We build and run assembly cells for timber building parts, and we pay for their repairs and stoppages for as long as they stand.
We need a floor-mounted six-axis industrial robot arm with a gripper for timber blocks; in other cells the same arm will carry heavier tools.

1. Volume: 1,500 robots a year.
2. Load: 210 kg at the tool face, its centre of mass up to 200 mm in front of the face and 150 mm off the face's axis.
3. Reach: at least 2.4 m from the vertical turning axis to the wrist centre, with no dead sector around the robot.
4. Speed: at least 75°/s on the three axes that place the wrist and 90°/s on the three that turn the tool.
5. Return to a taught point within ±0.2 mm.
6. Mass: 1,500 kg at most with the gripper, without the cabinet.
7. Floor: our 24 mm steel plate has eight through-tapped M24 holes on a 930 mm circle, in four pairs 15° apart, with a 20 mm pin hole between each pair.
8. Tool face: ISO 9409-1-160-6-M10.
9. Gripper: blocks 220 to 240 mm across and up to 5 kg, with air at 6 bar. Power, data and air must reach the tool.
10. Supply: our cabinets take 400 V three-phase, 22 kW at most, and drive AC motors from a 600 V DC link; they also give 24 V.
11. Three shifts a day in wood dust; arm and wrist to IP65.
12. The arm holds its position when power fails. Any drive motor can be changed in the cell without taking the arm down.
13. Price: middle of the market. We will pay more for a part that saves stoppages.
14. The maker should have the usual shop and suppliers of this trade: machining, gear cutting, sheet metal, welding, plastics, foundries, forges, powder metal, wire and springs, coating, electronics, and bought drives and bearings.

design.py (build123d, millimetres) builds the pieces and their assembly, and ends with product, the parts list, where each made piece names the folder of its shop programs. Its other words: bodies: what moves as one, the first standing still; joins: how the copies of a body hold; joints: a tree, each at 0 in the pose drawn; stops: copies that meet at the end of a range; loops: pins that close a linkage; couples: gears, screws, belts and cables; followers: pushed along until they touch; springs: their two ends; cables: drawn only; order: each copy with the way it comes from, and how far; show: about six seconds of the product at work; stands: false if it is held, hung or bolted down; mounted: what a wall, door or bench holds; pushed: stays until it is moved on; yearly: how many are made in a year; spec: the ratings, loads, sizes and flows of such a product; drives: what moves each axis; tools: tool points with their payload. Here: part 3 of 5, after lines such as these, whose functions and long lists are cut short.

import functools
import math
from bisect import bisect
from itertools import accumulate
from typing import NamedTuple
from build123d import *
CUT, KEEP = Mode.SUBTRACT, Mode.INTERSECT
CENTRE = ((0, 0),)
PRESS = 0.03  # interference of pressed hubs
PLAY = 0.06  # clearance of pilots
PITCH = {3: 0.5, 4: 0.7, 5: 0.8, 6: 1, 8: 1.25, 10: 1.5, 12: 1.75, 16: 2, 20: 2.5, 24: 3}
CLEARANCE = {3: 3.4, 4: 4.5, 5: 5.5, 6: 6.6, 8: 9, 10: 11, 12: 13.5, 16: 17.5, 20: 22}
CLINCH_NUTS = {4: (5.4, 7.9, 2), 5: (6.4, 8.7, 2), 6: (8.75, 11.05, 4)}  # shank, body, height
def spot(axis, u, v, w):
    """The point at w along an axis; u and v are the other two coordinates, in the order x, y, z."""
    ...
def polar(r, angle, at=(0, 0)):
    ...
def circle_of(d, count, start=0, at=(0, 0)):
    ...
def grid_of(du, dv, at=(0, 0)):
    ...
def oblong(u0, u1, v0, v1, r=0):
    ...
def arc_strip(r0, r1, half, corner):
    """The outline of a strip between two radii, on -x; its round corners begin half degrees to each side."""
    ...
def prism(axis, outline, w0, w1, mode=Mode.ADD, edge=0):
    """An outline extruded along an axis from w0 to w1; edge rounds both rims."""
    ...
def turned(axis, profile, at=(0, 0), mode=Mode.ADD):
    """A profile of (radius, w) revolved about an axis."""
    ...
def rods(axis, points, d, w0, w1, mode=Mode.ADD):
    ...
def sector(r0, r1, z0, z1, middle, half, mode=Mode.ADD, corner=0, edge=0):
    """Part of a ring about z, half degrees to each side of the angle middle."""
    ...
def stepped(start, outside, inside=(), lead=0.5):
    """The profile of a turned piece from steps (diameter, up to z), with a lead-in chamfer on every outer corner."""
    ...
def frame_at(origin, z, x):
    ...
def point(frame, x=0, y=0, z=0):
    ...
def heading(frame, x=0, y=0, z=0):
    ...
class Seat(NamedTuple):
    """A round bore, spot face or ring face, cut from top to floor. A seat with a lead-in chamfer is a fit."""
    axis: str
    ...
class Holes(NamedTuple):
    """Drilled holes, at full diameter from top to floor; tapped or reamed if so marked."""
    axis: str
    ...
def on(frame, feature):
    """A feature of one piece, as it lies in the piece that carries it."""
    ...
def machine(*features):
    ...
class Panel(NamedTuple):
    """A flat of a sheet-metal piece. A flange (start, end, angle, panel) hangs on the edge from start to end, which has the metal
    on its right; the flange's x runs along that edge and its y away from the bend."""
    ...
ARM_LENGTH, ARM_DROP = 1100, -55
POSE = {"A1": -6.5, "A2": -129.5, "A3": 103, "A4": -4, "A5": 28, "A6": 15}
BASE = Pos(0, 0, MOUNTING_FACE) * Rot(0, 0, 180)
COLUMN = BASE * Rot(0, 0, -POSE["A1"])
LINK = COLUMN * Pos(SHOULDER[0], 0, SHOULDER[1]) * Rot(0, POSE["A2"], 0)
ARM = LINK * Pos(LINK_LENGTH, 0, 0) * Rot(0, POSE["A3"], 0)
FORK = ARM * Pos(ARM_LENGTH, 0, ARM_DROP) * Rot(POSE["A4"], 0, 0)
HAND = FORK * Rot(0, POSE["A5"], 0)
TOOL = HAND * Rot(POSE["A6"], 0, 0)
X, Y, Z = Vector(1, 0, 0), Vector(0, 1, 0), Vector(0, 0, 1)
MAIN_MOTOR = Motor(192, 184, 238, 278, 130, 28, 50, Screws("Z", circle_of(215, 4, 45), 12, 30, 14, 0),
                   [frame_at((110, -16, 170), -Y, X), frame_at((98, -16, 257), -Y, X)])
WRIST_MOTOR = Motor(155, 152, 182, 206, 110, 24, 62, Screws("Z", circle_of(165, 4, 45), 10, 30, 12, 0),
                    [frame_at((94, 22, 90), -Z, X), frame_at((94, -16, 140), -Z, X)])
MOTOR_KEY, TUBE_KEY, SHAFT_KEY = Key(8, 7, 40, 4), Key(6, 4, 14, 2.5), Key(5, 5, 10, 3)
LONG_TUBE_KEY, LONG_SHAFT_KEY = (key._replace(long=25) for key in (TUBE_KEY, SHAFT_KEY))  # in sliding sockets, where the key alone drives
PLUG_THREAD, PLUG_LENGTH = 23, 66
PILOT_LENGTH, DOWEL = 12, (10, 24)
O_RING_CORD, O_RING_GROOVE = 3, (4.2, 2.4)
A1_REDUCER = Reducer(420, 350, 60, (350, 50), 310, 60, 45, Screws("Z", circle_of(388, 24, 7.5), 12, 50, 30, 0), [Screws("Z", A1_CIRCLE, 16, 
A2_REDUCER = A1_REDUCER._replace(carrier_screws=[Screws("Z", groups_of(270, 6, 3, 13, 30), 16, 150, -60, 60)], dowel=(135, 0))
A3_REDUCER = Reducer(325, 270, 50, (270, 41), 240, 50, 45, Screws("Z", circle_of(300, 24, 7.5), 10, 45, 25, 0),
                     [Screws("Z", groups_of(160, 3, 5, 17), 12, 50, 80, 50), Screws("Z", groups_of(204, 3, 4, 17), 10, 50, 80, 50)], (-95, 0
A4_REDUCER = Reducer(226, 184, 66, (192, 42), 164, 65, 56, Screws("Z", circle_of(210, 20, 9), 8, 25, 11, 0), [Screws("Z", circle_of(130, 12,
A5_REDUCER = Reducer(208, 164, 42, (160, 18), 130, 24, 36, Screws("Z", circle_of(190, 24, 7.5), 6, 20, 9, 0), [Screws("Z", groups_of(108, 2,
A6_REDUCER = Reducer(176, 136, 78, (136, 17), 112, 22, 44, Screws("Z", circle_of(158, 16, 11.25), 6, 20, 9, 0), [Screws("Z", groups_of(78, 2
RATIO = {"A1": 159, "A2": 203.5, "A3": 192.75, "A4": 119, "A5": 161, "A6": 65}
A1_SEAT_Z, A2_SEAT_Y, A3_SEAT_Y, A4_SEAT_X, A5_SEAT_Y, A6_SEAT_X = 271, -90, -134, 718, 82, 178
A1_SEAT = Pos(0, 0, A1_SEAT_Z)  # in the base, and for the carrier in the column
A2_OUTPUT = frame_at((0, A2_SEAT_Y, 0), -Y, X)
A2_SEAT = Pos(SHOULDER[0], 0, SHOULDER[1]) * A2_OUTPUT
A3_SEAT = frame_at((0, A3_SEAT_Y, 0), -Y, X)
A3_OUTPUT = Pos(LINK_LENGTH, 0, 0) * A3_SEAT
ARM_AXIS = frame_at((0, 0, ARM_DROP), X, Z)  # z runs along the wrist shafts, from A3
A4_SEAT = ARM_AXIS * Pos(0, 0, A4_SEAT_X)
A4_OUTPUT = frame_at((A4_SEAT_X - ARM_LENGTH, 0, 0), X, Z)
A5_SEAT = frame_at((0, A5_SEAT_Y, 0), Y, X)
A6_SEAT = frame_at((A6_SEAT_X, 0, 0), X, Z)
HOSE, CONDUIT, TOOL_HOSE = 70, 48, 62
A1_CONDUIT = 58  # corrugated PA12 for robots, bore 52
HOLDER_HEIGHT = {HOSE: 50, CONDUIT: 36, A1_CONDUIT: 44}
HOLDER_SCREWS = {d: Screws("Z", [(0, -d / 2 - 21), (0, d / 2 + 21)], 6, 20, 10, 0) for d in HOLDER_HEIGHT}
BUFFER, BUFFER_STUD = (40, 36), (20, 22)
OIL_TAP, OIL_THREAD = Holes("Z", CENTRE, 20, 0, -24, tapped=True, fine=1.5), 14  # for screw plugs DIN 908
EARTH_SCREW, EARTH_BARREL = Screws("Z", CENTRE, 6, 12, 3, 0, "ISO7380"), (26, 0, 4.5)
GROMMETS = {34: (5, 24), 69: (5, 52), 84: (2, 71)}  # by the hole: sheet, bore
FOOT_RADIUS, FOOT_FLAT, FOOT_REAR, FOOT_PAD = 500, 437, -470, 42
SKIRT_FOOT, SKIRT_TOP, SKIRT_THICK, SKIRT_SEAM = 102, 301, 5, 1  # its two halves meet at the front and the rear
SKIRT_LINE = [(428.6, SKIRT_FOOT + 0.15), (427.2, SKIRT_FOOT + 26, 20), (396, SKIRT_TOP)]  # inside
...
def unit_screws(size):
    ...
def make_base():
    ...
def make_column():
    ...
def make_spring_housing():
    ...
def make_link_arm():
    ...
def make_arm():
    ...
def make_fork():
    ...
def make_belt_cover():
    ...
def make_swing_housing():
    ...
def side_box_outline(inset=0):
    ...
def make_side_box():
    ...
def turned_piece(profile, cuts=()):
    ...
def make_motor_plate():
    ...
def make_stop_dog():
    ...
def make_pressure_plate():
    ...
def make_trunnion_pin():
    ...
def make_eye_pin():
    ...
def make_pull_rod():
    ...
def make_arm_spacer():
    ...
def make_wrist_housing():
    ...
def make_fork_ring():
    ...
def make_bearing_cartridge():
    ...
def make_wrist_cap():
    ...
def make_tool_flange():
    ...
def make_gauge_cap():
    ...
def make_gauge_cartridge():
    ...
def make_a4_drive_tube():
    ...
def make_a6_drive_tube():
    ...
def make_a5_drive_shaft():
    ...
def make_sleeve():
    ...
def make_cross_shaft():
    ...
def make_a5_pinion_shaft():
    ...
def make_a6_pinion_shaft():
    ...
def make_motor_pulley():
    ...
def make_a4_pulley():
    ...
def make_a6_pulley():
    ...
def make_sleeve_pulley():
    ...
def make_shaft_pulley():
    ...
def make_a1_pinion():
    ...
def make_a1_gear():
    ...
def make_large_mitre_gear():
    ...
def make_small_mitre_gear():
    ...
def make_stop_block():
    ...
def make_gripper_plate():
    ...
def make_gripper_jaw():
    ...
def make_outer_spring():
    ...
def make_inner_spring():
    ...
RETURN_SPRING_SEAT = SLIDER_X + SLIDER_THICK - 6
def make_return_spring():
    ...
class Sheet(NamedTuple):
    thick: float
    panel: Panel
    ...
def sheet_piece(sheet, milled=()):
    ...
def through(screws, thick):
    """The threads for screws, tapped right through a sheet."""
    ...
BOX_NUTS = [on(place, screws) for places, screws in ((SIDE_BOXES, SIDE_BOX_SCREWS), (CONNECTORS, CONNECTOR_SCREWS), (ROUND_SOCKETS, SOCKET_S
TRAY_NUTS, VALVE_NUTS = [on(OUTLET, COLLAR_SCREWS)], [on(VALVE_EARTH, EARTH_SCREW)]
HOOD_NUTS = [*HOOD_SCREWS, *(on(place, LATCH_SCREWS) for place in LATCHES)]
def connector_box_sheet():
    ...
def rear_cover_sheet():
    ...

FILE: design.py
def tray_sheet():
    r, front = HOOD_RADIUS, TRAY_WALL - 1.25 * TRAY_SHEET
    rise = HOSE_LEVEL - 2.25 * TRAY_SHEET
    wall = Panel([(0, 0), (2 * r, 0), (2 * r, HOOD_HEIGHT - 8, 8), (0, HOOD_HEIGHT - 8, 8)], [(HOSE_EYE, [(r - HOSE_LANE, rise), (r + HOSE_LANE, rise)])])
    slot = oblong(SLIDER_X, SLIDER_X + SLIDER_THICK + SLIDER_TRAVEL, -HOSE_LANE - SLIDER_SLOT / 2, -HOSE_LANE + SLIDER_SLOT / 2)
    floor = Panel([(-r, -r, 24), (front, -r), (front, r), (-r, r, r)], [(CLEARANCE[8], TRAY_SCREWS.at), (22, [(28 - r, 62 - r), (62 - r, 28 - r)])], [slot], [((front, r), (front, -r), 90, wall)])
    return Sheet(TRAY_SHEET, floor, drilled=[screws.nut_holes(TRAY_SHEET) for screws in TRAY_NUTS])


def hood_wall_sheet():
    """Two straight legs with a rolled half round between them; their top edge steps down under the bends of the lid."""
    step = HOOD_FRONT - LID_RIM[0] - 4
    leg = [(0, 0), (HOOD_HEIGHT, 0), (HOOD_HEIGHT, step), (HOOD_HEIGHT - 3, step), (HOOD_HEIGHT - 3, HOOD_FRONT), (0, HOOD_FRONT)]
    first = Panel([(x, -y) for x, y in leg[::-1]], flanges=[((0, 0), (HOOD_HEIGHT, 0), 180, Panel(leg))])
    return Sheet(HOOD_WALL, first, frame_at((0, HOOD_RADIUS, TRAY_SHEET), -Y, Z), [screws.nut_holes(HOOD_WALL) for screws in HOOD_NUTS], HOOD_RADIUS - HOOD_WALL)


def hood_lid_sheet():
    r, edge, start, front = HOOD_RADIUS, HOOD_RADIUS - LID_SHEET, HOOD_FRONT - LID_RIM[0], HOOD_FRONT + LID_EAVE
    rim = Panel([(0, 0), (front - start, 0), (front - start, LID_RIM[1], 6), (0, LID_RIM[1], 6)])
    side = [(-r, -r, r), (start - 4, -r), (start - 4, 4 - edge), (start, 4 - edge), (start, -edge), (front, -edge)]
    top = Panel(side + [(x, -y, *corner) for x, y, *corner in side[::-1]], flanges=[((start, edge), (front, edge), -90, rim), ((front, -edge), (start, -edge), -90, rim)])
    return Sheet(LID_SHEET, top, Pos(0, 0, TRAY_SHEET + HOOD_HEIGHT), [screws.holes for screws in HOOD_SCREWS])


def interface_plate_sheet():
    edge = VALVE_PAD_Y + 2.25 * VALVE_SHEET
    foot = Panel([(0, 0), (130, 0), (130, 42, 8), (0, 42, 8)], [(CLEARANCE[8], [(z + 120, x - VALVE_PLATE_AT.position.X - 2.25 * VALVE_SHEET) for x, z in VALVE_PLATE_SCREWS.at])])
    outline = [(edge, -120), (edge + 10, -120), (edge + 10, -192, 8), (338, -192, 20), (378, -60, 300), (362, 108, 40), (200, 108, 10), (edge + 10, 10), (edge, 10)]
    window = [(*corner, 3) for corner in grid_of(*CONNECTOR_WINDOW, tuple(VALVE_CONNECTOR.position))]
    plate = Panel(outline, [(34, [*VALVE_PORTS, (200, -50)])], [oblong(190, 250, -170, -140, 10), window], [((edge, -120), (edge, 10), 90, foot)])
    holes = [*(on(place, unit_screws(size).holes) for place, size in VALVE_UNITS.values()), *(screws.nut_holes(VALVE_SHEET) for screws in VALVE_NUTS)]
    return Sheet(VALVE_SHEET, plate, drilled=[*holes, on(VALVE_CONNECTOR, through(CONNECTOR_SCREWS, VALVE_SHEET))])


def disc(d):
    return oblong(-d / 2, d / 2, -d / 2, d / 2, d / 2)


# The ends of the cover's window take the blow on the stop block's post.
STOP_COVER = Sheet(STOP_COVER_THICK, Panel(arc_strip(228, TRACK[1] + 12, TRACK_HALF + 8, 6), windows=[arc_strip(STOP_POST[0] - 1, STOP_POST[1] + 1, TRACK_HALF, TRACK_CORNER + 0.1)]), Pos(0, 0, TRACK[3]))
BELT_WASHER = Sheet(WASHER_THICK, Panel(disc(61), [(CLEARANCE[5], CENTRE)]))
SLIDER_SHOE = Sheet(SHOE[1], Panel(disc(SHOE[0]), [(CLEARANCE[8], CENTRE)]))
END_PLATE = Sheet(END_PLATE_THICK, Panel(CAN_SECTION, [(CLEARANCE[12], END_PLATE_SCREWS.at), (90, CENTRE)]), Pos(0, 0, END_PLATE_SCREWS.head), [through(END_DISC_SCREWS, END_PLATE_THICK)])
END_DISC_SHEET = Sheet(END_DISC[1], Panel(disc(END_DISC[0]), [(CLEARANCE[10], END_DISC_SCREWS.at)]), Pos(0, 0, END_DISC_SCREWS.head))
SIDE_LID = Sheet(LID_THICK, Panel(side_box_outline(), [(CLEARANCE[5], LID_SCREWS.at)]), Pos(0, 0, SIDE_BOX[2]))
ZERO_POST = Sheet(POINTER[0], Panel([(-POINTER[1] / 2, 0), (POINTER[1] / 2, 0), (POINTER[1] / 2, POINTER[2] - 14), (4, POINTER[2]), (-POINTER[1] / 2, POINTER[2])]),
                  frame_at((-POINTER[0] / 2, 0, 0), X, Y), [POINTER_SCREWS.taps])
HOSE_SLIDER = Sheet(SLIDER_THICK, Panel(SLIDER_SECTION, [(TOOL_HOSE + 1, [(0, HOSE_LEVEL)])]), drilled=[SHOE_SCREW.taps])
SLIDER_RECESS = Seat("Z", [(0, HOSE_LEVEL)], RETURN_SPRING[0] + 2, SLIDER_THICK, SLIDER_THICK - 6, 50)
HOSE_POST = Sheet(POST_THICK, Panel(POST, [(HOSE_EYE, [(POST_EYE, 0)])]), drilled=[POST_SCREWS.holes, on(POST_AT.inverse() * POST_COLLAR, through(COLLAR_SCREWS, POST_THICK))])


def make_connector_box():
    return sheet_piece(connector_box_sheet())


def make_rear_cover():
    return sheet_piece(rear_cover_sheet())


def make_retraction_tray():
    return sheet_piece(tray_sheet())


def make_interface_plate():
    return sheet_piece(interface_plate_sheet())


def make_stop_cover():
    return sheet_piece(STOP_COVER, STOP_COVER_CUTS)


def make_belt_washer():
    return sheet_piece(BELT_WASHER)


def make_slider_shoe():
    return sheet_piece(SLIDER_SHOE)


def make_end_plate():
    return sheet_piece(END_PLATE)


def make_end_disc():
    return sheet_piece(END_DISC_SHEET)


def make_side_box_lid():
    return sheet_piece(SIDE_LID)


def make_zero_post():
    return sheet_piece(ZERO_POST)


def make_hose_slider():
    return sheet_piece(HOSE_SLIDER, [SLIDER_RECESS])


def make_hose_post():
    return sheet_piece(HOSE_POST)


SKIRT_HOLES = [Holes("Z", CENTRE, SKIRT_SLEEVE[0][0] + 0.2, SKIRT_THICK + 1, -1, frame=seat) for seat in SKIRT_SEATS[:2]]


def make_skirt_half():
    with BuildPart() as half:
        turned("Z", SKIRT_LINE + [(r + SKIRT_THICK, *rest) for r, *rest in SKIRT_LINE[::-1]])
        split(bisect_by=Plane.ZX.offset(SKIRT_SEAM / 2))
        machine(*SKIRT_HOLES)
    return half.part


def make_hood_wall():
    return sheet_piece(hood_wall_sheet())


def make_hood_lid():
    return sheet_piece(hood_lid_sheet())


def make_resolver_board():
    with BuildPart() as board:
        Box(*BOARD, align=(Align.CENTER, Align.CENTER, Align.MIN))
        rods("Z", BOARD_SCREWS.at, 3.2, 0, BOARD[2], CUT)
        rods("Z", CENTRE, BOARD_PORT, 0, BOARD[2], CUT)
    return board.part


# ================================================================ BOUGHT UNITS


def eight_sided(width, corner):
    h = width / 2
    return [(x, y, 4) for x, y in ((h, corner - h), (h, h - corner), (h - corner, h), (corner - h, h), (-h, h - corner), (-h, corner - h), (corner - h, -h), (h - corner, -h))]


def motor_zones(motor):
    """Bore of the housing, and where stator, brake and resolver lie in it."""
    return motor.body * 0.8, (58, motor.length - 14), (20, 52), (motor.length + 2, motor.cover - 6)


def make_motor_housing(motor):
    h, notch = motor.body / 2, motor.screws.at[0][0] - 1.1 * motor.screws.d
    quarter = [(h, notch - 8, 5), (notch, notch, 10), (notch - 8, h, 5)]
    outline = [(x * c - y * s, x * s + y * c, r) for c, s in ((1, 0), (0, 1), (-1, 0), (0, -1)) for x, y, r in quarter]
    bore, stator, brake, resolver = motor_zones(motor)
    with BuildPart() as housing:
        prism("Z", oblong(*(s * motor.flange / 2 for s in (-1, 1, -1, 1)), 14), 0, motor.screws.head)
        prism("Z", [(x * 0.985, y * 0.985, r) for x, y, r in outline], motor.screws.head, motor.length - 4)
        for z0, z1 in ((motor.screws.head, 50), (motor.length - 44, motor.length)):  # end shields
            prism("Z", outline, z0, z1)
        prism("Z", eight_sided(motor.body * 0.88, motor.body * 0.2), motor.length - 6, motor.cover, edge=3)
        turned("Z", [(0, motor.cover), (21, motor.cover), (21, motor.cover + 14, 3), (0, motor.cover + 14)])
        turned("Z", stepped(-3.5, [(motor.pilot - PLAY, 1)]))
        for socket in motor.sockets:
            add(socket * prism("Z", oblong(-24, 15, -15, 15, 5), -32, 0, Mode.PRIVATE, edge=3))
            add(socket * Solid.make_cylinder(PLUG_THREAD / 2, 10))
        rods("Z", CENTRE, bore, brake[0], stator[1], CUT)
        rods("Z", CENTRE, 70, *resolver, CUT)
        rods("Z", CENTRE, 35 + PLAY, -4, resolver[0], CUT)
        machine(motor.screws.holes)
    return housing.part


def make_motor_stator(motor):
    bore, (z0, z1), _, _ = motor_zones(motor)
    return turned_piece(stepped(z0, [(bore - 12, z0 + 18), (bore, z1 - 18), (bore - 12, z1)], [(bore * 0.6 + 1, z1)], lead=2))


def make_motor_brake(motor):
    bore, _, (z0, z1), _ = motor_zones(motor)
    return turned_piece(stepped(z0, [(bore, z0 + 8), (bore - 16, z1 - 6)], [(44, z1 - 6)]))


def make_motor_resolver(motor):
    z0, z1 = motor_zones(motor)[3]
    return turned_piece(stepped(z0, [(70, z1)], [(36, z1)]))


def make_motor_rotor(motor, hollow=False):
    """Shaft with key, brake disc, magnets and resolver rotor; the A5 motor has a hollow shaft."""
    bore, stator, brake, resolver = motor_zones(motor)
    steps = [(35, brake[1] - 5.7), (bore - 20, brake[1]), (35, stator[0] + 18), (bore * 0.6, stator[1] - 18), (44, stator[1] - 0.05), (35, resolver[1] - 1)]
    with BuildPart() as rotor:
        if hollow:
            turned("Z", stepped(-3, steps))
            machine(Seat("Z", CENTRE, INNER_SHAFT + PLAY, -3, 30, lead=0.5))
            SHAFT_KEY.keyway(INNER_SHAFT, -4, 30)
        else:
            turned("Z", stepped(-motor.shaft_length, [(motor.shaft, -3), *steps]))
            shaft_key(MOTOR_KEY._replace(long=motor.shaft_length - 8), motor.shaft, -motor.shaft_length / 2 - 2)
    return rotor.part


def shaft_key(key, d, z):
    add(key.place(d, z) * make_key(key))


def make_key(key):
    with BuildPart() as piece:
        prism("X", oblong(-key.wide / 2, key.wide / 2, -key.long / 2, key.long / 2, key.wide / 2), 0, key.high)
    return piece.part


def make_motor_plug():
    with BuildPart() as plug:
        turned("Z", stepped(0, [(28, 20), (25, 26), (27, 50), (21, PLUG_LENGTH)], lead=1))
        rods("Z", CENTRE, PLUG_THREAD, 0, 11, CUT)
    return plug.part


def disc_zone(reducer):
    """Where the two cycloid discs run in the case's ring of pins."""
    middle, half = (reducer.face - 8 - reducer.depth) / 2, (reducer.face + reducer.depth) / 6
    return middle - half, middle + half


def make_reducer_case(reducer):
    (z0, z1), (neck, top), bore = disc_zone(reducer), reducer.neck, reducer.carrier + 0.04
    with BuildPart() as case:
        turned("Z", stepped(-reducer.depth, [(reducer.room - 5, -PILOT_LENGTH), (reducer.pilot - PLAY, 0), (reducer.flange, reducer.case_screws.head), (neck, top)],
                            [(bore, z0 - 0.05), (bore + 6, z1 + 0.05), (bore, top)], lead=1))
        groove = -PILOT_LENGTH / 2 - O_RING_GROOVE[0] / 2, -PILOT_LENGTH / 2 + O_RING_GROOVE[0] / 2
        turned("Z", oblong(reducer.pilot / 2 - O_RING_GROOVE[1], reducer.pilot / 2, *groove), mode=CUT)
        machine(reducer.case_screws.holes)
    return case.part


def make_reducer_carrier(reducer, planets=0):
    """The carrier with its two discs and, on the main axes, the three spur wheels of its cranks."""
    (z0, z1), d = disc_zone(reducer), reducer.carrier - PLAY
    middle = (z0 + z1) / 2
    with BuildPart() as carrier:
        turned("Z", stepped(-reducer.depth, [(d, z0), (d + 6, middle - 1), (d - 10, middle + 1), (d + 6, z1), (d, reducer.face)],
                            [(reducer.input + PLAY, z0 - 0.05), (reducer.input + 9, z1 + 0.05), (reducer.input + PLAY, reducer.face)], lead=1))
        if planets:
            cranks = circle_of(reducer.input + planets + 1, 3)
            rods("Z", cranks, planets, -reducer.depth - 16, -reducer.depth - 3)
            rods("Z", cranks, planets / 3, -reducer.depth - 18, -reducer.depth + 1)
        machine(reducer.dowel_hole(-13), *(screws.holes if screws.down > 0 else screws.taps for screws in reducer.carrier_screws))
    return carrier.part


def reducer_input(reducer, start, end, socket=None, stub=None, hollow=0):
    """The input shaft: it takes a keyed shaft in a socket (diameter, depth, key), or has a keyed stub (diameter, end)."""
    z0, z1 = disc_zone(reducer)
    with BuildPart() as shaft:
        turned("Z", stepped(start, [(reducer.input, z0), (reducer.input + 8, z1), (reducer.input, end), *([stub] if stub else [])]))
        if stub:
            shaft_key(MOTOR_KEY._replace(long=22), stub[0], (end + stub[1]) / 2)
        if socket:
            d, deep, key = socket
            machine(Seat("Z", CENTRE, d + PLAY, start, start + deep, lead=0.5))
            key.keyway(d, start - 1, start + deep)
        if hollow:
            rods("Z", CENTRE, hollow, start, end, CUT)
    return shaft.part


def make_a1_input():
    return reducer_input(A1_REDUCER, -78, SPUR_Z - A1_SEAT_Z, stub=(SPUR_BORES[1], SPUR_Z + SPUR_WIDTH - A1_SEAT_Z))


def make_a2_input():
    return reducer_input(A2_REDUCER, A2_SEAT_Y - A2_MOTOR_Y + 5, 30, (MAIN_MOTOR.shaft, MAIN_MOTOR.shaft_length, MOTOR_KEY))


def make_a3_input():
    return reducer_input(A3_REDUCER, A3_SEAT_Y - A3_MOTOR.position.Y + 5, 24, (MAIN_MOTOR.shaft, MAIN_MOTOR.shaft_length, MOTOR_KEY))


def make_a4_input():
    return reducer_input(A4_REDUCER, -A4_REDUCER.depth, 40, (OUTER_TUBE, INPUT_BORE_DEPTH, TUBE_KEY), hollow=28)


def make_a5_input():
    return reducer_input(A5_REDUCER, -A5_REDUCER.depth, 12, (INNER_SHAFT, INPUT_BORE_DEPTH, SHAFT_KEY))


def make_a6_input():
    return reducer_input(A6_REDUCER, -A6_REDUCER.depth, 6, (MIDDLE_TUBE - PLAY - PRESS, 30, TUBE_KEY))


def make_o_ring(reducer):
    with BuildPart() as ring:
        Torus(reducer.pilot / 2 - O_RING_GROOVE[1] + O_RING_CORD / 2 - 0.1, O_RING_CORD / 2)
    return ring.part


def make_bearing_ring(size, outer):
    bore, outside, width = BEARINGS[size]
    race = bore + 0.32 * (outside - bore)
    return turned_piece(oblong(race / 2 + 0.05, outside / 2, 0, width, 0.3) if outer else oblong(bore / 2, race / 2, 0, width, 0.3))


def make_belt(teeth, distance, width):
    """Round two pulleys, the first at the origin and the second along x; its teeth are left off"""
    def loop(extra):
        r0, r1 = (tip_diameter(z) / 2 + extra for z in teeth)
        lean = math.degrees(math.acos((r0 - r1) / distance))
        a, b, c, d = polar(r0, lean), polar(r0, -lean), polar(r1, -lean, (distance, 0)), polar(r1, lean, (distance, 0))
        return Wire([Edge.make_three_point_arc(a, (-r0, 0), b), Edge.make_line(b, c), Edge.make_three_point_arc(c, (distance + r1, 0), d), Edge.make_line(d, a)])

    with BuildPart() as belt:
        extrude(Face(loop(BELT_BACK), [loop(0)]), width, dir=Z)
    return belt.part


def make_shaft_seal():
    bore, outside, width = A3_SEAL
    return turned_piece([(bore / 2 - 0.2, 0), (bore / 2 + 2, 0), (bore / 2 + 3, width - 2), (outside / 2 - 2, width - 2), (outside / 2 - 2, 0), (outside / 2, 0), (outside / 2, width), (bore / 2 + 1, width)])


def make_plain_bush(bore, outside, length):
    return turned_piece(stepped(0, [(outside, length)], [(bore + PLAY, length)]))

def make_retaining_ring():
    """Its lugs are left off"""
    (d, _, face), (outside, thick) = RING_GROOVE, RETAINING_RING
    with BuildPart() as ring:
        sector(d / 2, outside / 2, face - thick, face, 0, 165)
    return ring.part


def make_skirt_sleeve():
    return turned_piece(stepped(0, SKIRT_SLEEVE, [(CLEARANCE[6], SKIRT_SLEEVE[1][1])], lead=0.2))


def make_clinch_nut(d):
    shank, body, high = CLINCH_NUTS[d]
    return turned_piece([(d / 2, -0.9), (shank / 2, -0.9), (shank / 2, 0), (body / 2, 0), (body / 2, high), (d / 2, high)])


def make_grommet(hole):
    """For a sheet that lies under z = 0."""
    (sheet, bore), r = GROMMETS[hole], hole / 2
    return turned_piece([(bore / 2, -sheet - 2), (r + 2, -sheet - 2), (r + 2, -sheet), (r, -sheet), (r, 0), (r + 5, 0), (r + 5, 5, 3), (bore / 2, 5, 2)])


def make_earth_lug():
    """A ring lug with its contact washers; the lead leaves along x."""
    end, _, level = EARTH_BARREL
    with BuildPart() as lug:
        prism("Z", oblong(-6, 16, -6, 6, 5), 0, EARTH_SCREW.head)
        rods("X", [(0, level)], 8, 11, end)
        machine(EARTH_SCREW.holes)
    return lug.part


def make_bellows():
    folds = [(38 - 8 * (k % 2), 5 * k) for k in range(9)]
    return turned_piece([(23, 0), (38, 0), (38.4, -10), (42, -10), (42, 1), *folds[1:], (21, 40), *((r - 9, z) for r, z in folds[-2:0:-1])])


def make_rod_end():
    """Origin at the eye; its shank points to -z."""
    with BuildPart() as end:
        rods("Y", CENTRE, 72, -12, 12)
        rods("Y", CENTRE, 42, -LUG_GAP / 2 + 1, LUG_GAP / 2 - 1)
        turned("Z", stepped(-ROD_END_REACH - 36, [(ROD_END_TAP.d, -ROD_END_REACH + 30), (23, -25)]))
        prism("Z", circle_of(53, 6, 30), -ROD_END_REACH, -ROD_END_REACH + 15)  # lock nut
        rods("Y", CENTRE, EYE_BORE + 0.1, -40, 40, CUT)
    return end.part


def make_buffer(size=BUFFER, thread=BUFFER_STUD):
    (wide, high), (d, long) = size, thread
    return turned_piece([(0, -long), (d / 2, -long), (d / 2, 0), (wide / 2, 0), (wide / 2, high, 5), (0, high)])


def make_dog_buffer():
    bore, outside, high = DOG_BUFFER
    return turned_piece(oblong((bore + PLAY) / 2, outside / 2, 0, high, 1))


def make_oil_plug():
    with BuildPart() as plug:
        turned("Z", stepped(-OIL_THREAD, [(OIL_TAP.d, 0), (25, 4)]))
        prism("Z", circle_of(11.5, 6), -3, 5, CUT)
    return plug.part


def make_hose_nipple():
    with BuildPart() as nipple:
        turned("Z", stepped(-OIL_THREAD, [(OIL_TAP.d, 1), (12, 32)]))
        prism("Z", circle_of(31, 6), 0, 8)
        rods("Z", CENTRE, 9, -OIL_THREAD, 32, CUT)
    return nipple.part


def make_holder(d):
    high = HOLDER_HEIGHT[d]
    with BuildPart() as holder:
        prism("Z", oblong(-17, 17, -d / 2 - 29, d / 2 + 29, 6), 0, 10)
        prism("X", [(-d / 2 - 13, 4), (d / 2 + 13, 4), (d / 2 + 13, high + d / 2 + 13, d / 2 + 12), (-d / 2 - 13, high + d / 2 + 13, d / 2 + 12)], -16, 16)
        turned("X", [(0, -17), (d / 2 + 6, -17), (d / 2 + 1, -6), (d / 2 + 1, 6), (d / 2 + 6, 17), (0, 17)], (0, high), CUT)
        machine(HOLDER_SCREWS[d].holes)
    return holder.part


def make_collar():
    r, spigot = TOOL_HOSE / 2, HOSE_EYE / 2 - 0.4
    return turned_piece([(r + 1, -POST_THICK), (spigot, -POST_THICK), (spigot, 0), (55, 0), (55, 8), (42, 8), (42, 34), (r + 12, 36), (r + 12, 60), (41, 62), (42, 84),
                         (r + 12, 104), (r + 8, 104), (r + 1, 70)], [COLLAR_SCREWS.holes])


def make_latch():
    with BuildPart() as latch:
        prism("Y", [(-3, -8), (0, -8), (0, 0), (88, 0), (88, 4), (54, 4), (48, 13, 3), (16, 10), (-3, 4, 2)], -11, 11)
        machine(LATCH_SCREWS.holes)
    return latch.part


def make_connector():
    """Bulkhead housing, locking lever and hood."""
    with BuildPart() as connector:
        prism("Z", oblong(-70, 70, -21.5, 21.5, 4), 0, CONNECTOR_SCREWS.head)
        prism("Z", oblong(-58, 58, -20, 20, 5), 0, 92, edge=4)
        prism("Z", oblong(-48, 48, -26, 26, 4), 18, 36, edge=2)
        machine(CONNECTOR_SCREWS.holes)
    return connector.part


def flanged_socket(profile):
    with BuildPart() as socket:
        prism("Z", oblong(-20, 20, -20, 20, 4), 0, SOCKET_SCREWS.head)
        rods("Z", CENTRE, 20, 0, SOCKET_SCREWS.head, CUT)
        turned("Z", profile)
        machine(SOCKET_SCREWS.holes)
    return socket.part


def make_round_connector():
    return flanged_socket(stepped(-12, [(23, 18), (30, 40), (26, 74)], lead=1))


def make_quick_coupling():
    return flanged_socket(stepped(-12, [(23, 18), (27, 40)], [(7.2, 22), (12, 40)], lead=1))


def make_terminal_block():
    with BuildPart() as block:
        Box(*BOARD, align=(Align.CENTER, Align.CENTER, Align.MIN))
        with Locations([(x, y, 0) for x in (-24, 0, 24) for y in (-19, 19)]):
            Box(22, 36, 34, align=(Align.CENTER, Align.CENTER, Align.MIN))
        rods("Z", BOARD_SCREWS.at, 3.2, 0, BOARD[2], CUT)
    return block.part


def make_valve_unit(size):
    with BuildPart() as unit:
        prism("Z", oblong(-size[0] / 2, size[0] / 2, -size[1] / 2, size[1] / 2, 8), 0, size[2], edge=3)
        machine(unit_screws(size).taps)
    return unit.part


GUIDE_RODS = [(-24, 26), (24, 26)]


def make_gripper_body():
    wide, long, high = GRIPPER_BODY
    with BuildPart() as body:
        prism("Y", oblong(-wide / 2, wide / 2, 0, high, 4), -long / 2, long / 2)
        rods("Y", GUIDE_RODS, 12 + PLAY, -long / 2, GRIPPER_STROKE, CUT)
        machine(GRIPPER_SCREWS.taps, on(JAWS[1], JAW_SCREWS.taps))
    return body.part


def make_gripper_slide():
    wide, long, high = GRIPPER_BODY
    with BuildPart() as slide:
        prism("Y", oblong(-wide / 2, wide / 2, 2, high, 4), -GRIPPER_OPEN, -long / 2 - GRIPPER_STROKE)
        rods("Y", GUIDE_RODS, 12, -GRIPPER_OPEN + 1, 0)
        machine(on(JAWS[0], JAW_SCREWS.taps))
    return slide.part


HEADS = {"ISO4762": {3: (5.5, 3, 2.5), 4: (7, 4, 3), 5: (8.5, 5, 4), 6: (10, 6, 5), 8: (13, 8, 6), 10: (16, 10, 8), 12: (18, 12, 10), 16: (24, 16, 14), 20: (30, 20, 17)},
         "ISO7380": {5: (9.5, 2.75, 3), 6: (10.5, 3.3, 4), 8: (14, 4.4, 5)}}  # diameter, height, key


@functools.cache
def make_screw(standard, d, length):
    wide, high, key = HEADS[standard][d]
    head = [(wide / 2, 0.9 * high), (wide / 2 - 0.1 * high, high)] if standard == "ISO4762" else [(wide / 2, 0.15 * high), (0.4 * wide, 0.7 * high), (0.24 * wide, high)]
    with BuildPart() as screw:
        turned("Z", [(0, -length), (d / 2 - 0.6, -length), (d / 2, 0.6 - length), (d / 2, 0), (wide / 2, 0), *head, (0, high)])
        prism("Z", circle_of(key / math.cos(math.pi / 6), 6), 0.45 * high, high + 1, CUT)
    return screw.part


def make_dowel():
    return turned_piece(stepped(0, [DOWEL], lead=1))


def make_floor_washer():
    bore, outside, thick = FLOOR_WASHER
    return turned_piece(oblong(bore / 2, outside / 2, 0, thick))


def make_floor_bolt():
    d, length = FLOOR_BOLT
    with BuildPart() as bolt:
        turned("Z", [(0, -length), (d / 2 - 0.6, -length), (d / 2, 0.6 - length), (d / 2, 0), (17.9, 0), (20.7, 2.2), (20.7, 12.8), (17.9, 15), (0, 15)])
        prism("Z", circle_of(41.6, 6), -length, 15, KEEP)
    return bolt.part


# ================================================================ PLACES

MOTORS = [COLUMN * A1_MOTOR, COLUMN * MOTOR_PLATE_AT, ARM * A3_MOTOR, *(ARM * place for place in WRIST_MOTORS)]
CASES = [BASE * A1_SEAT, COLUMN * A2_SEAT, ARM * A3_SEAT, ARM * A4_SEAT, HAND * A5_SEAT, HAND * A6_SEAT]
CARRIERS = [COLUMN * A1_SEAT, LINK * A2_OUTPUT, LINK * A3_OUTPUT, FORK * A4_OUTPUT, FORK * A5_SEAT, TOOL * A6_SEAT]
REDUCERS = [A1_REDUCER, A2_REDUCER, A3_REDUCER, A4_REDUCER, A5_REDUCER, A6_REDUCER]
A1_ROTOR, A1_INPUT = MOTORS[0] * Rot(0, 0, 90), CARRIERS[0] * Rot(0, 0, 90 + 180 / SPUR_TEETH[1])
A2_INPUT, A3_INPUT = (frame_at(CASES[k].position, heading(CASES[k], z=1), heading(MOTORS[k], x=1)) for k in (1, 2))
SHAFTS = FORK * frame_at((CROSS_X, 0, 0), -X, -Y)
CARTRIDGES = [FORK * axis for axis in CROSS_AXES]
A5_CROSS = CARTRIDGES[0] * Rot(0, 0, 180 / SMALL_MITRE.teeth)
A5_PINION = CARTRIDGES[1] * Rot(0, 0, 180)
SLEEVES = [frame * Rot(0, 0, 180 / LARGE_MITRE.teeth) for frame in (CARTRIDGES[0], HAND * frame_at((0, 0, 0), -Y, X))]
A6_PINION = HAND * frame_at((0, 0, 0), X, -Y)
LARGE_MITRES = [SHAFTS, *SLEEVES, A6_PINION]
MOTOR_PULLEYS = [MOTORS[k] * Pos(0, 0, z + pulley.open_end - MOTOR_PULLEY.flange - MOTOR_FACE_Z) for k, z, pulley in ((3, A4_PULLEY_Z, A4_PULLEY), (5, A6_PULLEY_Z, A6_PULLEY))]
ARM_BELTS = [ARM * frame_at((APEX - z - pulley.flange - 1, 0, ARM_DROP), -X, Z * s) for s, z, pulley in ((1, A4_PULLEY_Z, A4_PULLEY), (-1, A6_PULLEY_Z, A6_PULLEY))]
FORK_BELTS = [CARTRIDGES[1] * Pos(0, 0, z) for z in (SLEEVE_PULLEY.flange + 2, SHAFT_PULLEY.flange + 1)]
TRAY, TOOL_PLATE = ARM * TRAY_AT, TOOL * TOOL_FACE
SLIDER = TRAY * frame_at((SLIDER_X, -HOSE_LANE, 0), X, Y)
VALVES = ARM * VALVE_PLATE_AT
GRIPPER = TOOL_PLATE * GRIPPER_AT
TRUNNIONS = [COLUMN * axis for axis in TRUNNION_AXES]
GAUGES = [*(COLUMN * place for place in COLUMN_CARTRIDGES), ARM * ARM_CARTRIDGE, ARM * ARM_AXIS * A4_GAUGE, FORK * FORK_CARTRIDGE, HAND * SWING_CARTRIDGE]
HOSE_HOLDERS = [*(COLUMN * place for place in COLUMN_HOSE_HOLDERS), *(LINK * place for place in LINK_HOSE_HOLDERS), ARM * ARM_HOSE_HOLDER]
EARTH_LUGS = [*(BASE * place for place in EARTH_POINTS), VALVES * VALVE_EARTH]
HARNESS_HOLDERS = [BASE * BASE_HARNESS_HOLDER, COLUMN * COLUMN_HARNESS_HOLDER]
CONDUIT_HOLDERS = [COLUMN * COLUMN_CONDUIT_HOLDER, ARM * ARM_CONDUIT_HOLDER]
PLUGS = [frame * socket for frame, motor in zip(MOTORS, [MAIN_MOTOR] * 3 + [WRIST_MOTOR] * 3) for socket in motor.sockets]

# Ball bearings: place, body of the outer ring and its seat, body of the inner ring and its shaft
BALL_BEARINGS = {
    "6002": [(SHAFTS * Pos(0, 0, 33), "A6 shaft", "Large mitre gear-1", "A5 shaft", "A5 drive shaft-1"),
             (SLEEVES[0] * Pos(0, 0, 33), "A6 cross sleeve", "Large mitre gear-2", "A5 cross shaft", "Cross shaft-1"),
             (SLEEVES[0] * Pos(0, 0, 125), "A6 cross sleeve", "Sleeve pulley-1", "A5 cross shaft", "Cross shaft-1"),
             (SLEEVES[1] * Pos(0, 0, 33), "A6 wrist sleeve", "Large mitre gear-3", "A5 input", "A5 pinion shaft-1"),
             (SLEEVES[1] * Pos(0, 0, 125), "A6 wrist sleeve", "Sleeve pulley-2", "A5 input", "A5 pinion shaft-1")],
    "6005": [(SHAFTS * Pos(0, 0, 62), "fork", "Fork ring-1", "A6 shaft", "A6 drive tube-1"),
             *((CARTRIDGES[k] * Pos(0, 0, z), "fork", f"Bearing cartridge-{k + 1}", body, f"Sleeve-{k + 1}") for k, body in enumerate(("A6 cross sleeve", "A6 wrist sleeve")) for z in (62, 94)),
             (SHAFTS * Pos(0, 0, A6_PULLEY_Z - 12), "A4 shaft", "A4 pulley-1", "A6 shaft", "A6 drive tube-1"),
             (SHAFTS * Pos(0, 0, APEX - A4_SEAT_X - RING_REAR_BEARING), "fork", "Fork ring-1", "A6 shaft", "A6 drive tube-1")],
    "6007": [(SHAFTS * Pos(0, 0, A4_PULLEY_Z - 14), "arm", "Arm-1", "A4 shaft", "A4 drive tube-1")],
    "61815": [(CARTRIDGES[1] * Pos(0, 0, -SWING_SIDE - 10), "swing housing", "Swing housing-1", "fork", "Bearing cartridge-2")],
}
# Keyed shafts: place, sizes, body
KEYED = [(SHAFTS, A4_SHAFT, "A4 shaft"), (SHAFTS, A6_SHAFT, "A6 shaft"), (SLEEVES[0], SLEEVE, "A6 cross sleeve"), (SLEEVES[1], SLEEVE, "A6 wrist sleeve"),
         (A6_PINION, A6_PINION_SHAFT, "A6 input"), (SHAFTS, A5_SHAFT, "A5 shaft"), (A5_CROSS, CROSS_SHAFT, "A5 cross shaft"), (A5_PINION, A5_PINION_SHAFT, "A5 input")]


def keys(key):
    return [(frame * key.place(shaft.d, z), body) for frame, shaft, body in KEYED for size, z in shaft.all_keys if size is key]


AXES = list(POSE)
MOTOR_BODIES = ["column", "column", "arm", "arm", "arm", "arm"]
CASE_BODIES = ["base", "column", "arm", "arm", "swing housing", "swing housing"]
CARRIER_BODIES = ["column", "link arm", "link arm", "fork", "fork", "flange"]
# Screwed joints, all of class 10.9 or better and set with thread locker: name, body, screws
SCREWED = [
    *((f"{axis} motor", body, on(frame, (MAIN_MOTOR if axis < "A4" else WRIST_MOTOR).screws)) for axis, body, frame in zip(AXES, MOTOR_BODIES, MOTORS)),
    *((f"{axis} case", body, on(frame, reducer.case_screws)) for axis, body, frame, reducer in zip(AXES, CASE_BODIES, CASES, REDUCERS)),
    *((f"{axis} carrier", body, on(frame, screws)) for axis, body, frame, reducer in zip(AXES, CARRIER_BODIES, CARRIERS, REDUCERS) for screws in reducer.carrier_screws),
    ("stop cover", "base", on(BASE, STOP_COVER_SCREWS)),
    *(("skirt", "base", on(BASE, screws)) for screws in SKIRT_SCREWS),
    ("zero post", "base", on(BASE * POINTER_AT, POINTER_SCREWS)),
    ("connector box", "base", on(BASE, BOX_SCREWS)),
    *((name, "base", on(BASE * place, screws)) for name, screws in (("side boxes", SIDE_BOX_SCREWS), ("boards", BOARD_SCREWS), ("lids", LID_SCREWS)) for place in SIDE_BOXES),
    *(("connectors", "base", on(BASE * place, CONNECTOR_SCREWS)) for place in CONNECTORS),
    *(("connectors", "base", on(BASE * place, SOCKET_SCREWS)) for place in ROUND_SOCKETS),
    *((name, body, on(place, HOLDER_SCREWS[d])) for name, body, d, places in (
        ("column holders", "column", HOSE, HOSE_HOLDERS[:1]), ("front holder", "column", HOSE, HOSE_HOLDERS[1:2]), ("column holders", "column", CONDUIT, CONDUIT_HOLDERS[:1]),
        ("link holders", "link arm", HOSE, HOSE_HOLDERS[2:4]), ("arm holders", "arm", HOSE, HOSE_HOLDERS[4:]), ("arm holders", "arm", CONDUIT, CONDUIT_HOLDERS[1:])) for place in places),
    *((f"{body} harness", body, on(place, HOLDER_SCREWS[A1_CONDUIT])) for body, place in zip(("base", "column"), HARNESS_HOLDERS)),
    *((f"earth {k}", body, on(place, EARTH_SCREW)) for k, (body, place) in enumerate(zip(("base", "base", "arm"), EARTH_LUGS), 1)),
    *((f"trunnion {k}", "column", on(place, TRUNNION_SCREWS)) for k, place in enumerate(TRUNNIONS, 1)),
    ("eye pin", "link arm", on(LINK * EYE_PIN_AT, EYE_PIN_SCREWS)),
    ("dog", "column", on(COLUMN, DOG_SCREW)),
    ("motor plate", "column", on(MOTORS[1], MOTOR_PLATE_SCREWS)),
    *(("rear cover", "column", on(COLUMN * REAR_COVER_AT, screws)) for screws in REAR_COVER_SCREWS),
    ("end plate", "spring housing", on(BALANCER, END_PLATE_SCREWS)),
    ("end disc", "spring housing", on(BALANCER, END_DISC_SCREWS)),
    ("spring plate", "spring rod", on(ROD_AT, ROD_SCREW)),
    ("wrist housing", "arm", on(ARM * ARM_AXIS, WRIST_SCREWS)),
    ("tray", "arm", on(TRAY, TRAY_SCREWS)),
    ("shoe", "hose slider", on(SLIDER, SHOE_SCREW)),
    ("outlet", "arm", on(TRAY * OUTLET, COLLAR_SCREWS)),
    *(("latches", "arm", on(TRAY * place, LATCH_SCREWS)) for place in LATCHES),
    *(("hood lid", "arm", on(TRAY, screws)) for screws in HOOD_SCREWS),
    ("valve plate", "arm", on(ARM, VALVE_PLATE_SCREWS)),
    *(("valves", "arm", on(VALVES * place, unit_screws(size))) for place, size in VALVE_UNITS.values()),
    ("tool connector", "arm", on(VALVES * VALVE_CONNECTOR, CONNECTOR_SCREWS)),
    ("fork ring", "fork", on(CARRIERS[3], FORK_RING_SCREWS)),
    *((f"cartridge {k + 1}", "fork", on(frame, BEARING_CARTRIDGE_SCREWS)) for k, frame in enumerate(CARTRIDGES)),
    *(("shaft ends", body, on(frame, SHAFT_END_SCREW)) for frame, shaft, body in KEYED if shaft.taps),
    ("belt cover", "fork", on(FORK, BELT_COVER_SCREWS)),
    ("cap", "fork", on(FORK * CAP_AT, CAP_SCREWS)),
    ("gripper plate", "flange", on(TOOL_PLATE, TOOL_SCREWS)),
    ("gripper", "flange", on(GRIPPER, GRIPPER_SCREWS)),
    *(("jaws", body, on(GRIPPER * place, JAW_SCREWS)) for body, place in zip(("jaw", "flange"), JAWS)),
    ("post", "flange", on(TOOL_PLATE * POST_AT, POST_SCREWS)),
    ("post collar", "flange", on(TOOL_PLATE * POST_COLLAR, COLLAR_SCREWS)),
]
# Self-clinching nuts by size: sheet, body, place
NUTS = {d: [(sheet, body, frame * place) for sheet, body, frame, thick, listed in (
    ("Connector box-1", "base", BASE, BOX_SHEET, BOX_NUTS), ("Retraction tray-1", "arm", TRAY, TRAY_SHEET, TRAY_NUTS),
    ("Hood wall-1", "arm", TRAY, HOOD_WALL, HOOD_NUTS), ("Interface plate-1", "arm", VALVES, VALVE_SHEET, VALVE_NUTS))
    for screws in listed if screws.d == d for place in screws.nut_places(thick)] for d in CLINCH_NUTS}


def screw_name(screws):
    return f"{'Cap' if screws.standard == 'ISO4762' else 'Button'} screw M{screws.d}x{screws.length}"


def all_screws(d, length, standard="ISO4762"):
    return [place * make_screw(standard, d, length) for _, _, screws in SCREWED if (screws.standard, screws.d, screws.length) == (standard, d, length) for place in screws.places()]


def copies_at(places, piece):
    return [place * piece for place in places]


def clinch_nuts(d):
    return copies_at([place for *_, place in NUTS[d]], make_clinch_nut(d))


def bearing_rings(size, outer):
    return copies_at([bearing[0] for bearing in BALL_BEARINGS[size]], make_bearing_ring(size, outer))


def o_rings(*axes):
    return copies_at([CASES[k] * Pos(0, 0, -PILOT_LENGTH / 2) for k in axes], make_o_ring(REDUCERS[axes[0]]))


if __name__ == "__main__":
    assembly = Compound(children=[
        BASE * make_base(),  # Base-1
        *copies_at([BASE * Pos(*at, FOOT_PAD) for at in FLOOR_BOLTS], make_floor_washer()),  # Floor washer
        *copies_at([BASE * Pos(*at, FOOT_PAD + FLOOR_WASHER[2]) for at in FLOOR_BOLTS], make_floor_bolt()),  # Floor bolt
        *copies_at([BASE, BASE * Rot(0, 0, 180)], make_skirt_half()),  # Skirt half
        *copies_at([BASE * seat for seat in SKIRT_SEATS], make_skirt_sleeve()),  # Skirt sleeve
        BASE * make_stop_block(),  # Stop block-1
        BASE * make_stop_cover(),  # Stop cover-1
        BASE * make_connector_box(),  # Connector box-1
        BASE * POINTER_AT * make_zero_post(),  # Zero post-1

        *copies_at([BASE * place for place in SIDE_BOXES], make_side_box()),  # Side box
        *copies_at([BASE * place for place in SIDE_BOXES], make_side_box_lid()),  # Side box lid
        BASE * SIDE_BOXES[0] * Pos(0, 0, BOARD_Z) * make_resolver_board(),  # Resolver board-1
        BASE * SIDE_BOXES[1] * Pos(0, 0, BOARD_Z) * make_terminal_block(),  # Terminal block-1
        *copies_at([*(BASE * place for place in CONNECTORS), VALVES * VALVE_CONNECTOR], make_connector()),  # Heavy connector
        *copies_at([BASE * place for place in ROUND_SOCKETS[:2]], make_round_connector()),  # Round connector
        *copies_at([BASE * place for place in ROUND_SOCKETS[2:]], make_quick_coupling()),  # Quick coupling
        BASE * OIL_DRAIN * make_hose_nipple(),  # Hose nipple-1
        *copies_at(EARTH_LUGS, make_earth_lug()),  # Earth lug
        COLUMN * make_column(),  # Column-1
        COLUMN * Pos(DOG_RADIUS, 0, DOG_SEAT) * make_stop_dog(),  # Stop dog-1
        COLUMN * Pos(DOG_RADIUS, 0, DOG_SEAT - 39) * make_dog_buffer(),  # Dog buffer-1
        COLUMN * REAR_COVER_AT * make_rear_cover(),  # Rear cover-1
        COLUMN * frame_at((HOSE_PORT[0], COVER_Y[1] + 2 * COVER_SHEET, HOSE_PORT[1]), Y, X) * make_grommet(84),  # Grommet 84-1
        MOTORS[1] * make_motor_plate(),  # Motor plate-1
        A1_ROTOR * Pos(0, 0, SPUR_Z - DECK) * make_a1_pinion(),  # A1 pinion-1
        A1_INPUT * Pos(0, 0, SPUR_Z - A1_SEAT_Z) * make_a1_gear(),  # A1 gear-1
        BALANCER * make_spring_housing(),  # Spring housing-1
        BALANCER * make_end_plate(),  # End plate-1
        BALANCER * make_end_disc(),  # End disc-1
        *copies_at(TRUNNIONS, make_trunnion_pin()),  # Trunnion pin
        *copies_at([*(place * Pos(0, 0, CAN_BOSS - BUSH[2]) for place in TRUNNIONS), *(BALANCER * Pos(0, 0, z) for z in (CAN_FRONT + 14 - BUSH[2], NECK_END))], make_plain_bush(*BUSH)),  # Plain bush
        BALANCER * Pos(0, 0, CAN_FRONT + 14) * make_bellows(),  # Rod bellows-1
        ROD_AT * make_pull_rod(),  # Pull rod-1
        ROD_AT * make_pressure_plate(),  # Pressure plate-1
        ROD_AT * Pos(0, 0, SPRING_SEAT) * make_outer_spring(),  # Outer spring-1
        ROD_AT * Pos(0, 0, SPRING_SEAT) * make_inner_spring(),  # Inner spring-1
        BALANCER * Pos(0, 0, EYE_DISTANCE) * make_rod_end(),  # Rod end-1
        LINK * EYE_PIN_AT * make_eye_pin(),  # Eye pin-1
        LINK * make_link_arm(),  # Link arm-1
        ARM * make_arm(),  # Arm-1
        ARM * frame_at((0, A3_SEAL_Y, 0), Y, X) * make_shaft_seal(),  # Shaft seal-1
        ARM * ARM_AXIS * make_arm_spacer(),  # Arm spacer-1
        ARM * ARM_AXIS * make_wrist_housing(),  # Wrist housing-1
        CARRIERS[3] * make_fork_ring(),  # Fork ring-1
        FORK * make_fork(),  # Fork-1
        FORK * make_belt_cover(),  # Belt cover-1
        FORK * CAP_AT * make_wrist_cap(),  # Wrist cap-1
        HAND * make_swing_housing(),  # Swing housing-1
        CARRIERS[5] * make_tool_flange(),  # Tool flange-1
        *copies_at(MOTORS[:3], make_motor_housing(MAIN_MOTOR)),  # Main motor housing
        *copies_at(MOTORS[:3], make_motor_stator(MAIN_MOTOR)),  # Main motor stator
        *copies_at(MOTORS[:3], make_motor_brake(MAIN_MOTOR)),  # Main motor brake
        *copies_at(MOTORS[:3], make_motor_resolver(MAIN_MOTOR)),  # Main motor resolver
        *copies_at([A1_ROTOR, *MOTORS[1:3]], make_motor_rotor(MAIN_MOTOR)),  # Main motor rotor
        *copies_at(MOTORS[3:], make_motor_housing(WRIST_MOTOR)),  # Wrist motor housing
        *copies_at(MOTORS[3:], make_motor_stator(WRIST_MOTOR)),  # Wrist motor stator
        *copies_at(MOTORS[3:], make_motor_brake(WRIST_MOTOR)),  # Wrist motor brake
        *copies_at(MOTORS[3:], make_motor_resolver(WRIST_MOTOR)),  # Wrist motor resolver
        *copies_at(MOTORS[3::2], make_motor_rotor(WRIST_MOTOR)),  # Wrist motor rotor
        SHAFTS * Pos(0, 0, MOTOR_FACE_Z) * make_motor_rotor(WRIST_MOTOR, hollow=True),  # Wrist motor hollow rotor-1
        *copies_at(PLUGS, make_motor_plug()),  # Motor plug
        CASES[0] * make_reducer_case(A1_REDUCER),  # A1 reducer case-1
        CARRIERS[0] * make_reducer_carrier(A1_REDUCER, 96),  # A1 reducer carrier-1
        A1_INPUT * make_a1_input(),  # A1 reducer input-1
        CASES[1] * make_reducer_case(A2_REDUCER),  # A2 reducer case-1
        CARRIERS[1] * make_reducer_carrier(A2_REDUCER, 96),  # A2 reducer carrier-1
        A2_INPUT * make_a2_input(),  # A2 reducer input-1
        CASES[2] * make_reducer_case(A3_REDUCER),  # A3 reducer case-1
        CARRIERS[2] * make_reducer_carrier(A3_REDUCER, 80),  # A3 reducer carrier-1
        A3_INPUT * make_a3_input(),  # A3 reducer input-1
        CASES[3] * make_reducer_case(A4_REDUCER),  # A4 reducer case-1
        CARRIERS[3] * make_reducer_carrier(A4_REDUCER),  # A4 reducer carrier-1
        SHAFTS * Pos(0, 0, APEX - A4_SEAT_X) * Rot(180, 0, 0) * make_a4_input(),  # A4 reducer input-1
        CASES[4] * make_reducer_case(A5_REDUCER),  # A5 reducer case-1
        CARRIERS[4] * make_reducer_carrier(A5_REDUCER),  # A5 reducer carrier-1
        CARRIERS[4] * make_a5_input(),  # A5 reducer input-1
        CASES[5] * make_reducer_case(A6_REDUCER),  # A6 reducer case-1
        CARRIERS[5] * make_reducer_carrier(A6_REDUCER),  # A6 reducer carrier-1
        A6_PINION * Pos(0, 0, A6_SEAT_X) * make_a6_input(),  # A6 reducer input-1
        *o_rings(0, 1),  # O-ring 345
        *o_rings(2),  # O-ring 265
        *o_rings(3),  # O-ring 179
        *o_rings(4),  # O-ring 159
        *o_rings(5),  # O-ring 131
        *copies_at([*(frame * reducer.dowel_place() for frame, reducer in zip(CARRIERS, REDUCERS)), TOOL_PLATE * Pos(*TOOL_DOWEL, -11)], make_dowel()),  # Dowel
        SHAFTS * make_a4_drive_tube(),  # A4 drive tube-1
        SHAFTS * make_a6_drive_tube(),  # A6 drive tube-1
        SHAFTS * Pos(0, 0, STEADY_Z) * make_plain_bush(*STEADY_BUSH),  # Steady bush-1
        SHAFTS * make_a5_drive_shaft(),  # A5 drive shaft-1
        *copies_at(MOTOR_PULLEYS, make_motor_pulley()),  # Motor pulley
        SHAFTS * Pos(0, 0, A4_PULLEY_Z) * make_a4_pulley(),  # A4 pulley-1
        SHAFTS * Pos(0, 0, A6_PULLEY_Z) * make_a6_pulley(),  # A6 pulley-1
        *copies_at(ARM_BELTS, make_belt((A4_PULLEY.teeth, MOTOR_PULLEY.teeth), MOTOR_PITCH, 20)),  # Arm belt
        *copies_at(LARGE_MITRES, make_large_mitre_gear()),  # Large mitre gear
        *copies_at([SHAFTS, A5_CROSS], make_small_mitre_gear()),  # Small mitre gear
        *copies_at(CARTRIDGES, make_bearing_cartridge()),  # Bearing cartridge
        *copies_at(SLEEVES, make_sleeve()),  # Sleeve
        *copies_at(SLEEVES, make_sleeve_pulley()),  # Sleeve pulley
        A5_CROSS * make_cross_shaft(),  # Cross shaft-1
        A5_PINION * make_a5_pinion_shaft(),  # A5 pinion shaft-1
        *copies_at([A5_CROSS, A5_PINION], make_shaft_pulley()),  # Shaft pulley
        *copies_at([frame * Pos(0, 0, SHAFT_END) for frame in (A5_CROSS, A5_PINION)], make_belt_washer()),  # Belt washer
        *copies_at(FORK_BELTS, make_belt((SLEEVE_PULLEY.teeth, SLEEVE_PULLEY.teeth), -CROSS_X, 15)),  # Fork belt
        A6_PINION * make_a6_pinion_shaft(),  # A6 pinion shaft-1
        *copies_at([place for place, _ in keys(TUBE_KEY)], make_key(TUBE_KEY)),  # Key 6x4
        *copies_at([place for place, _ in keys(SHAFT_KEY)], make_key(SHAFT_KEY)),  # Key 5x5
        *copies_at([place for place, _ in keys(LONG_TUBE_KEY)], make_key(LONG_TUBE_KEY)),  # Key 6x4x25
        *copies_at([place for place, _ in keys(LONG_SHAFT_KEY)], make_key(LONG_SHAFT_KEY)),  # Key 5x5x25
        A5_PINION * make_retaining_ring(),  # Circlip-1
        *bearing_rings("6002", True),  # Bearing 6002 outer
        *bearing_rings("6002", False),  # Bearing 6002 inner
        *bearing_rings("6005", True),  # Bearing 6005 outer
        *bearing_rings("6005", False),  # Bearing 6005 inner
        *bearing_rings("6007", True),  # Bearing 6007 outer
        *bearing_rings("6007", False),  # Bearing 6007 inner
        *bearing_rings("61815", True),  # Bearing 61815 outer
        *bearing_rings("61815", False),  # Bearing 61815 inner
        *copies_at([*(COLUMN * place for place in A2_BUFFERS), *(ARM * place for place in A3_BUFFERS)], make_buffer()),  # Buffer
        *copies_at([FORK * place for place in A5_BUFFERS], make_buffer(A5_BUFFER, A5_BUFFER_STUD)),  # Wrist buffer
        *copies_at(GAUGES, make_gauge_cartridge()),  # Gauge cartridge
        GAUGES[3] * make_gauge_cap(),  # Gauge cap-1
        *copies_at([*(COLUMN * place for place in COLUMN_PLUGS), ARM * ARM_PLUG, FORK * FORK_PLUG], make_oil_plug()),  # Oil screw
        *copies_at(HOSE_HOLDERS, make_holder(HOSE)),  # Hose holder
        *copies_at(HARNESS_HOLDERS, make_holder(A1_CONDUIT)),  # Harness holder
        *copies_at(CONDUIT_HOLDERS, make_holder(CONDUIT)),  # Conduit holder
        TRAY * make_retraction_tray(),  # Retraction tray-1
        TRAY * make_hood_wall(),  # Hood wall-1
        TRAY * make_hood_lid(),  # Hood lid-1
        *copies_at([TRAY * place for place in LATCHES], make_latch()),  # Hood clip
        SLIDER * make_hose_slider(),  # Hose slider-1
        on(SLIDER, SHOE_SCREW).places()[0] * Pos(0, 0, -SHOE[1]) * make_slider_shoe(),  # Slider shoe-1
        TRAY * INLET * make_grommet(HOSE_EYE),  # Grommet 69-1
        SLIDER * Pos(0, HOSE_LEVEL, RETURN_SPRING_SEAT - SLIDER_X) * make_return_spring(),  # Return spring-1
        *copies_at([TRAY * OUTLET, TOOL_PLATE * POST_COLLAR], make_collar()),  # Hose collar
        VALVES * make_interface_plate(),  # Interface plate-1
        *copies_at([VALVES * Pos(*at, VALVE_SHEET) for at in VALVE_PORTS], make_grommet(34)),  # Grommet 34
        VALVES * VALVE_UNITS["junction box"][0] * make_valve_unit(VALVE_UNITS["junction box"][1]),  # Junction box-1
        VALVES * VALVE_UNITS["valve"][0] * make_valve_unit(VALVE_UNITS["valve"][1]),  # Solenoid valve-1
        TOOL_PLATE * make_gripper_plate(),  # Gripper plate-1
        GRIPPER * make_gripper_body(),  # Gripper cylinder-1
        GRIPPER * make_gripper_slide(),  # Gripper slide-1
        *copies_at([GRIPPER * place for place in JAWS], make_gripper_jaw()),  # Gripper jaw
        TOOL_PLATE * POST_AT * make_hose_post(),  # Hose post-1
        *all_screws(3, 8),  # Cap screw M3x8
        *all_screws(4, 10),  # Cap screw M4x10
        *all_screws(4, 12),  # Cap screw M4x12
        *all_screws(5, 12),  # Cap screw M5x12
        *all_screws(5, 16),  # Cap screw M5x16
        *all_screws(5, 25),  # Cap screw M5x25
        *all_screws(6, 16),  # Cap screw M6x16
        *all_screws(6, 20),  # Cap screw M6x20
        *all_screws(8, 20),  # Cap screw M8x20
        *all_screws(8, 25),  # Cap screw M8x25
        *all_screws(8, 30),  # Cap screw M8x30
        *all_screws(8, 35),  # Cap screw M8x35
        *all_screws(8, 140),  # Cap screw M8x140
        *all_screws(10, 16),  # Cap screw M10x16
        *all_screws(10, 20),  # Cap screw M10x20
        *all_screws(10, 30),  # Cap screw M10x30
        *all_screws(10, 45),  # Cap screw M10x45
        *all_screws(10, 50),  # Cap screw M10x50
        *all_screws(10, 110),  # Cap screw M10x110
        *all_screws(12, 30),  # Cap screw M12x30
        *all_screws(12, 35),  # Cap screw M12x35
        *all_screws(12, 50),  # Cap screw M12x50
        *all_screws(16, 50),  # Cap screw M16x50
        *all_screws(16, 65),  # Cap screw M16x65
        *all_screws(16, 150),  # Cap screw M16x150
        *all_screws(20, 50),  # Cap screw M20x50
        *all_screws(5, 10, "ISO7380"),  # Button screw M5x10
        *all_screws(6, 12, "ISO7380"),  # Button screw M6x12
        *all_screws(6, 16, "ISO7380"),  # Button screw M6x16
        *all_screws(8, 20, "ISO7380"),  # Button screw M8x20
        *clinch_nuts(4),  # Clinch nut M4
        *clinch_nuts(5),  # Clinch nut M5
        *clinch_nuts(6),  # Clinch nut M6
    ])

# ================================================================ PRODUCT

ORANGE, BLACK, GREY = "#d85a2e paint", "#1b1d20 paint", "#8d9092 paint"


def made(material, finish, *names):
    return {name: {"folder": name.lower().replace(" ", "_"), "material": material, "finish": finish} for name in names}


def threads(*taps):
    return [{"male": False, "d": tap.d, "pitch": tap.pitch, "from": point(tap.frame, *spot(tap.axis, *p, tap.top)), "to": point(tap.frame, *spot(tap.axis, *p, tap.floor))}
            for tap in taps if isinstance(tap, Holes) and tap.tapped for p in tap.at]


def stud(d, z0, z1, pitch=None, frame=Location(), male=True):
    return {"male": male, "d": d, "pitch": pitch or PITCH[d], "from": point(frame, z=z0), "to": point(frame, z=z1)}


def bought(name, grams, finish="steel", material="steel", **more):
    return {"bought": name, "grams": grams, "finish": finish, "material": material, **more}


def motor_parts(prefix, name, motor, grams):
    finishes = {"housing": BLACK, "stator": "copper", "brake": "steel", "resolver": "copper", "rotor": "steel", "hollow rotor": "steel"}
    parts = {f"{prefix} {part}": bought(name, g, finish) for (part, finish), g in zip(finishes.items(), grams)}
    parts[f"{prefix} housing"]["threads"] = [stud(PLUG_THREAD, 0, 10, 1, socket) for socket in motor.sockets]
    return parts


def reducer_parts(axis, reducer, torque, grams):
    name = f"{axis} cycloidal reducer {RATIO[axis]}:1, {torque} N m, with main bearings and seals"
    return {f"{axis} reducer case": bought(name, grams[0], ORANGE if axis in ("A3", "A4", "A5") else BLACK),
            f"{axis} reducer carrier": bought(name, grams[1], "blackened steel", threads=threads(*(screws.taps for screws in reducer.carrier_screws if screws.down < 0))),
            f"{axis} reducer input": bought(name, grams[2])}


def copies(name, first, last=None):
    return [f"{name}-{k}" for k in (range(first, last + 1) if last else range(1, first + 1))]


def named_screws():
    """Each screw's joint, body, name, place and length."""
    counts = {}
    for joint, body, screws in SCREWED:
        for place in screws.places():
            name = screw_name(screws)
            counts[name] = counts.get(name, 0) + 1
            yield joint, body, f"{name}-{counts[name]}", place, screws.length


GRIPPER_UNIT = "guided pneumatic cylinder 32 x 40, 6 bar"
PIECES = {
    **made("ductile iron", ORANGE, "Base"),
    **made("ABS", "#2b3036 plastic", "Skirt half"),
    **made("steel DC01", "#55585a paint", "Connector box"),
    **made("galvanised steel DX51D", "zinc steel", "Rear cover"),
    **made("mild steel S235", BLACK, "End plate", "End disc"),
    **made("mild steel S235", "blackened steel", "Zero post"),
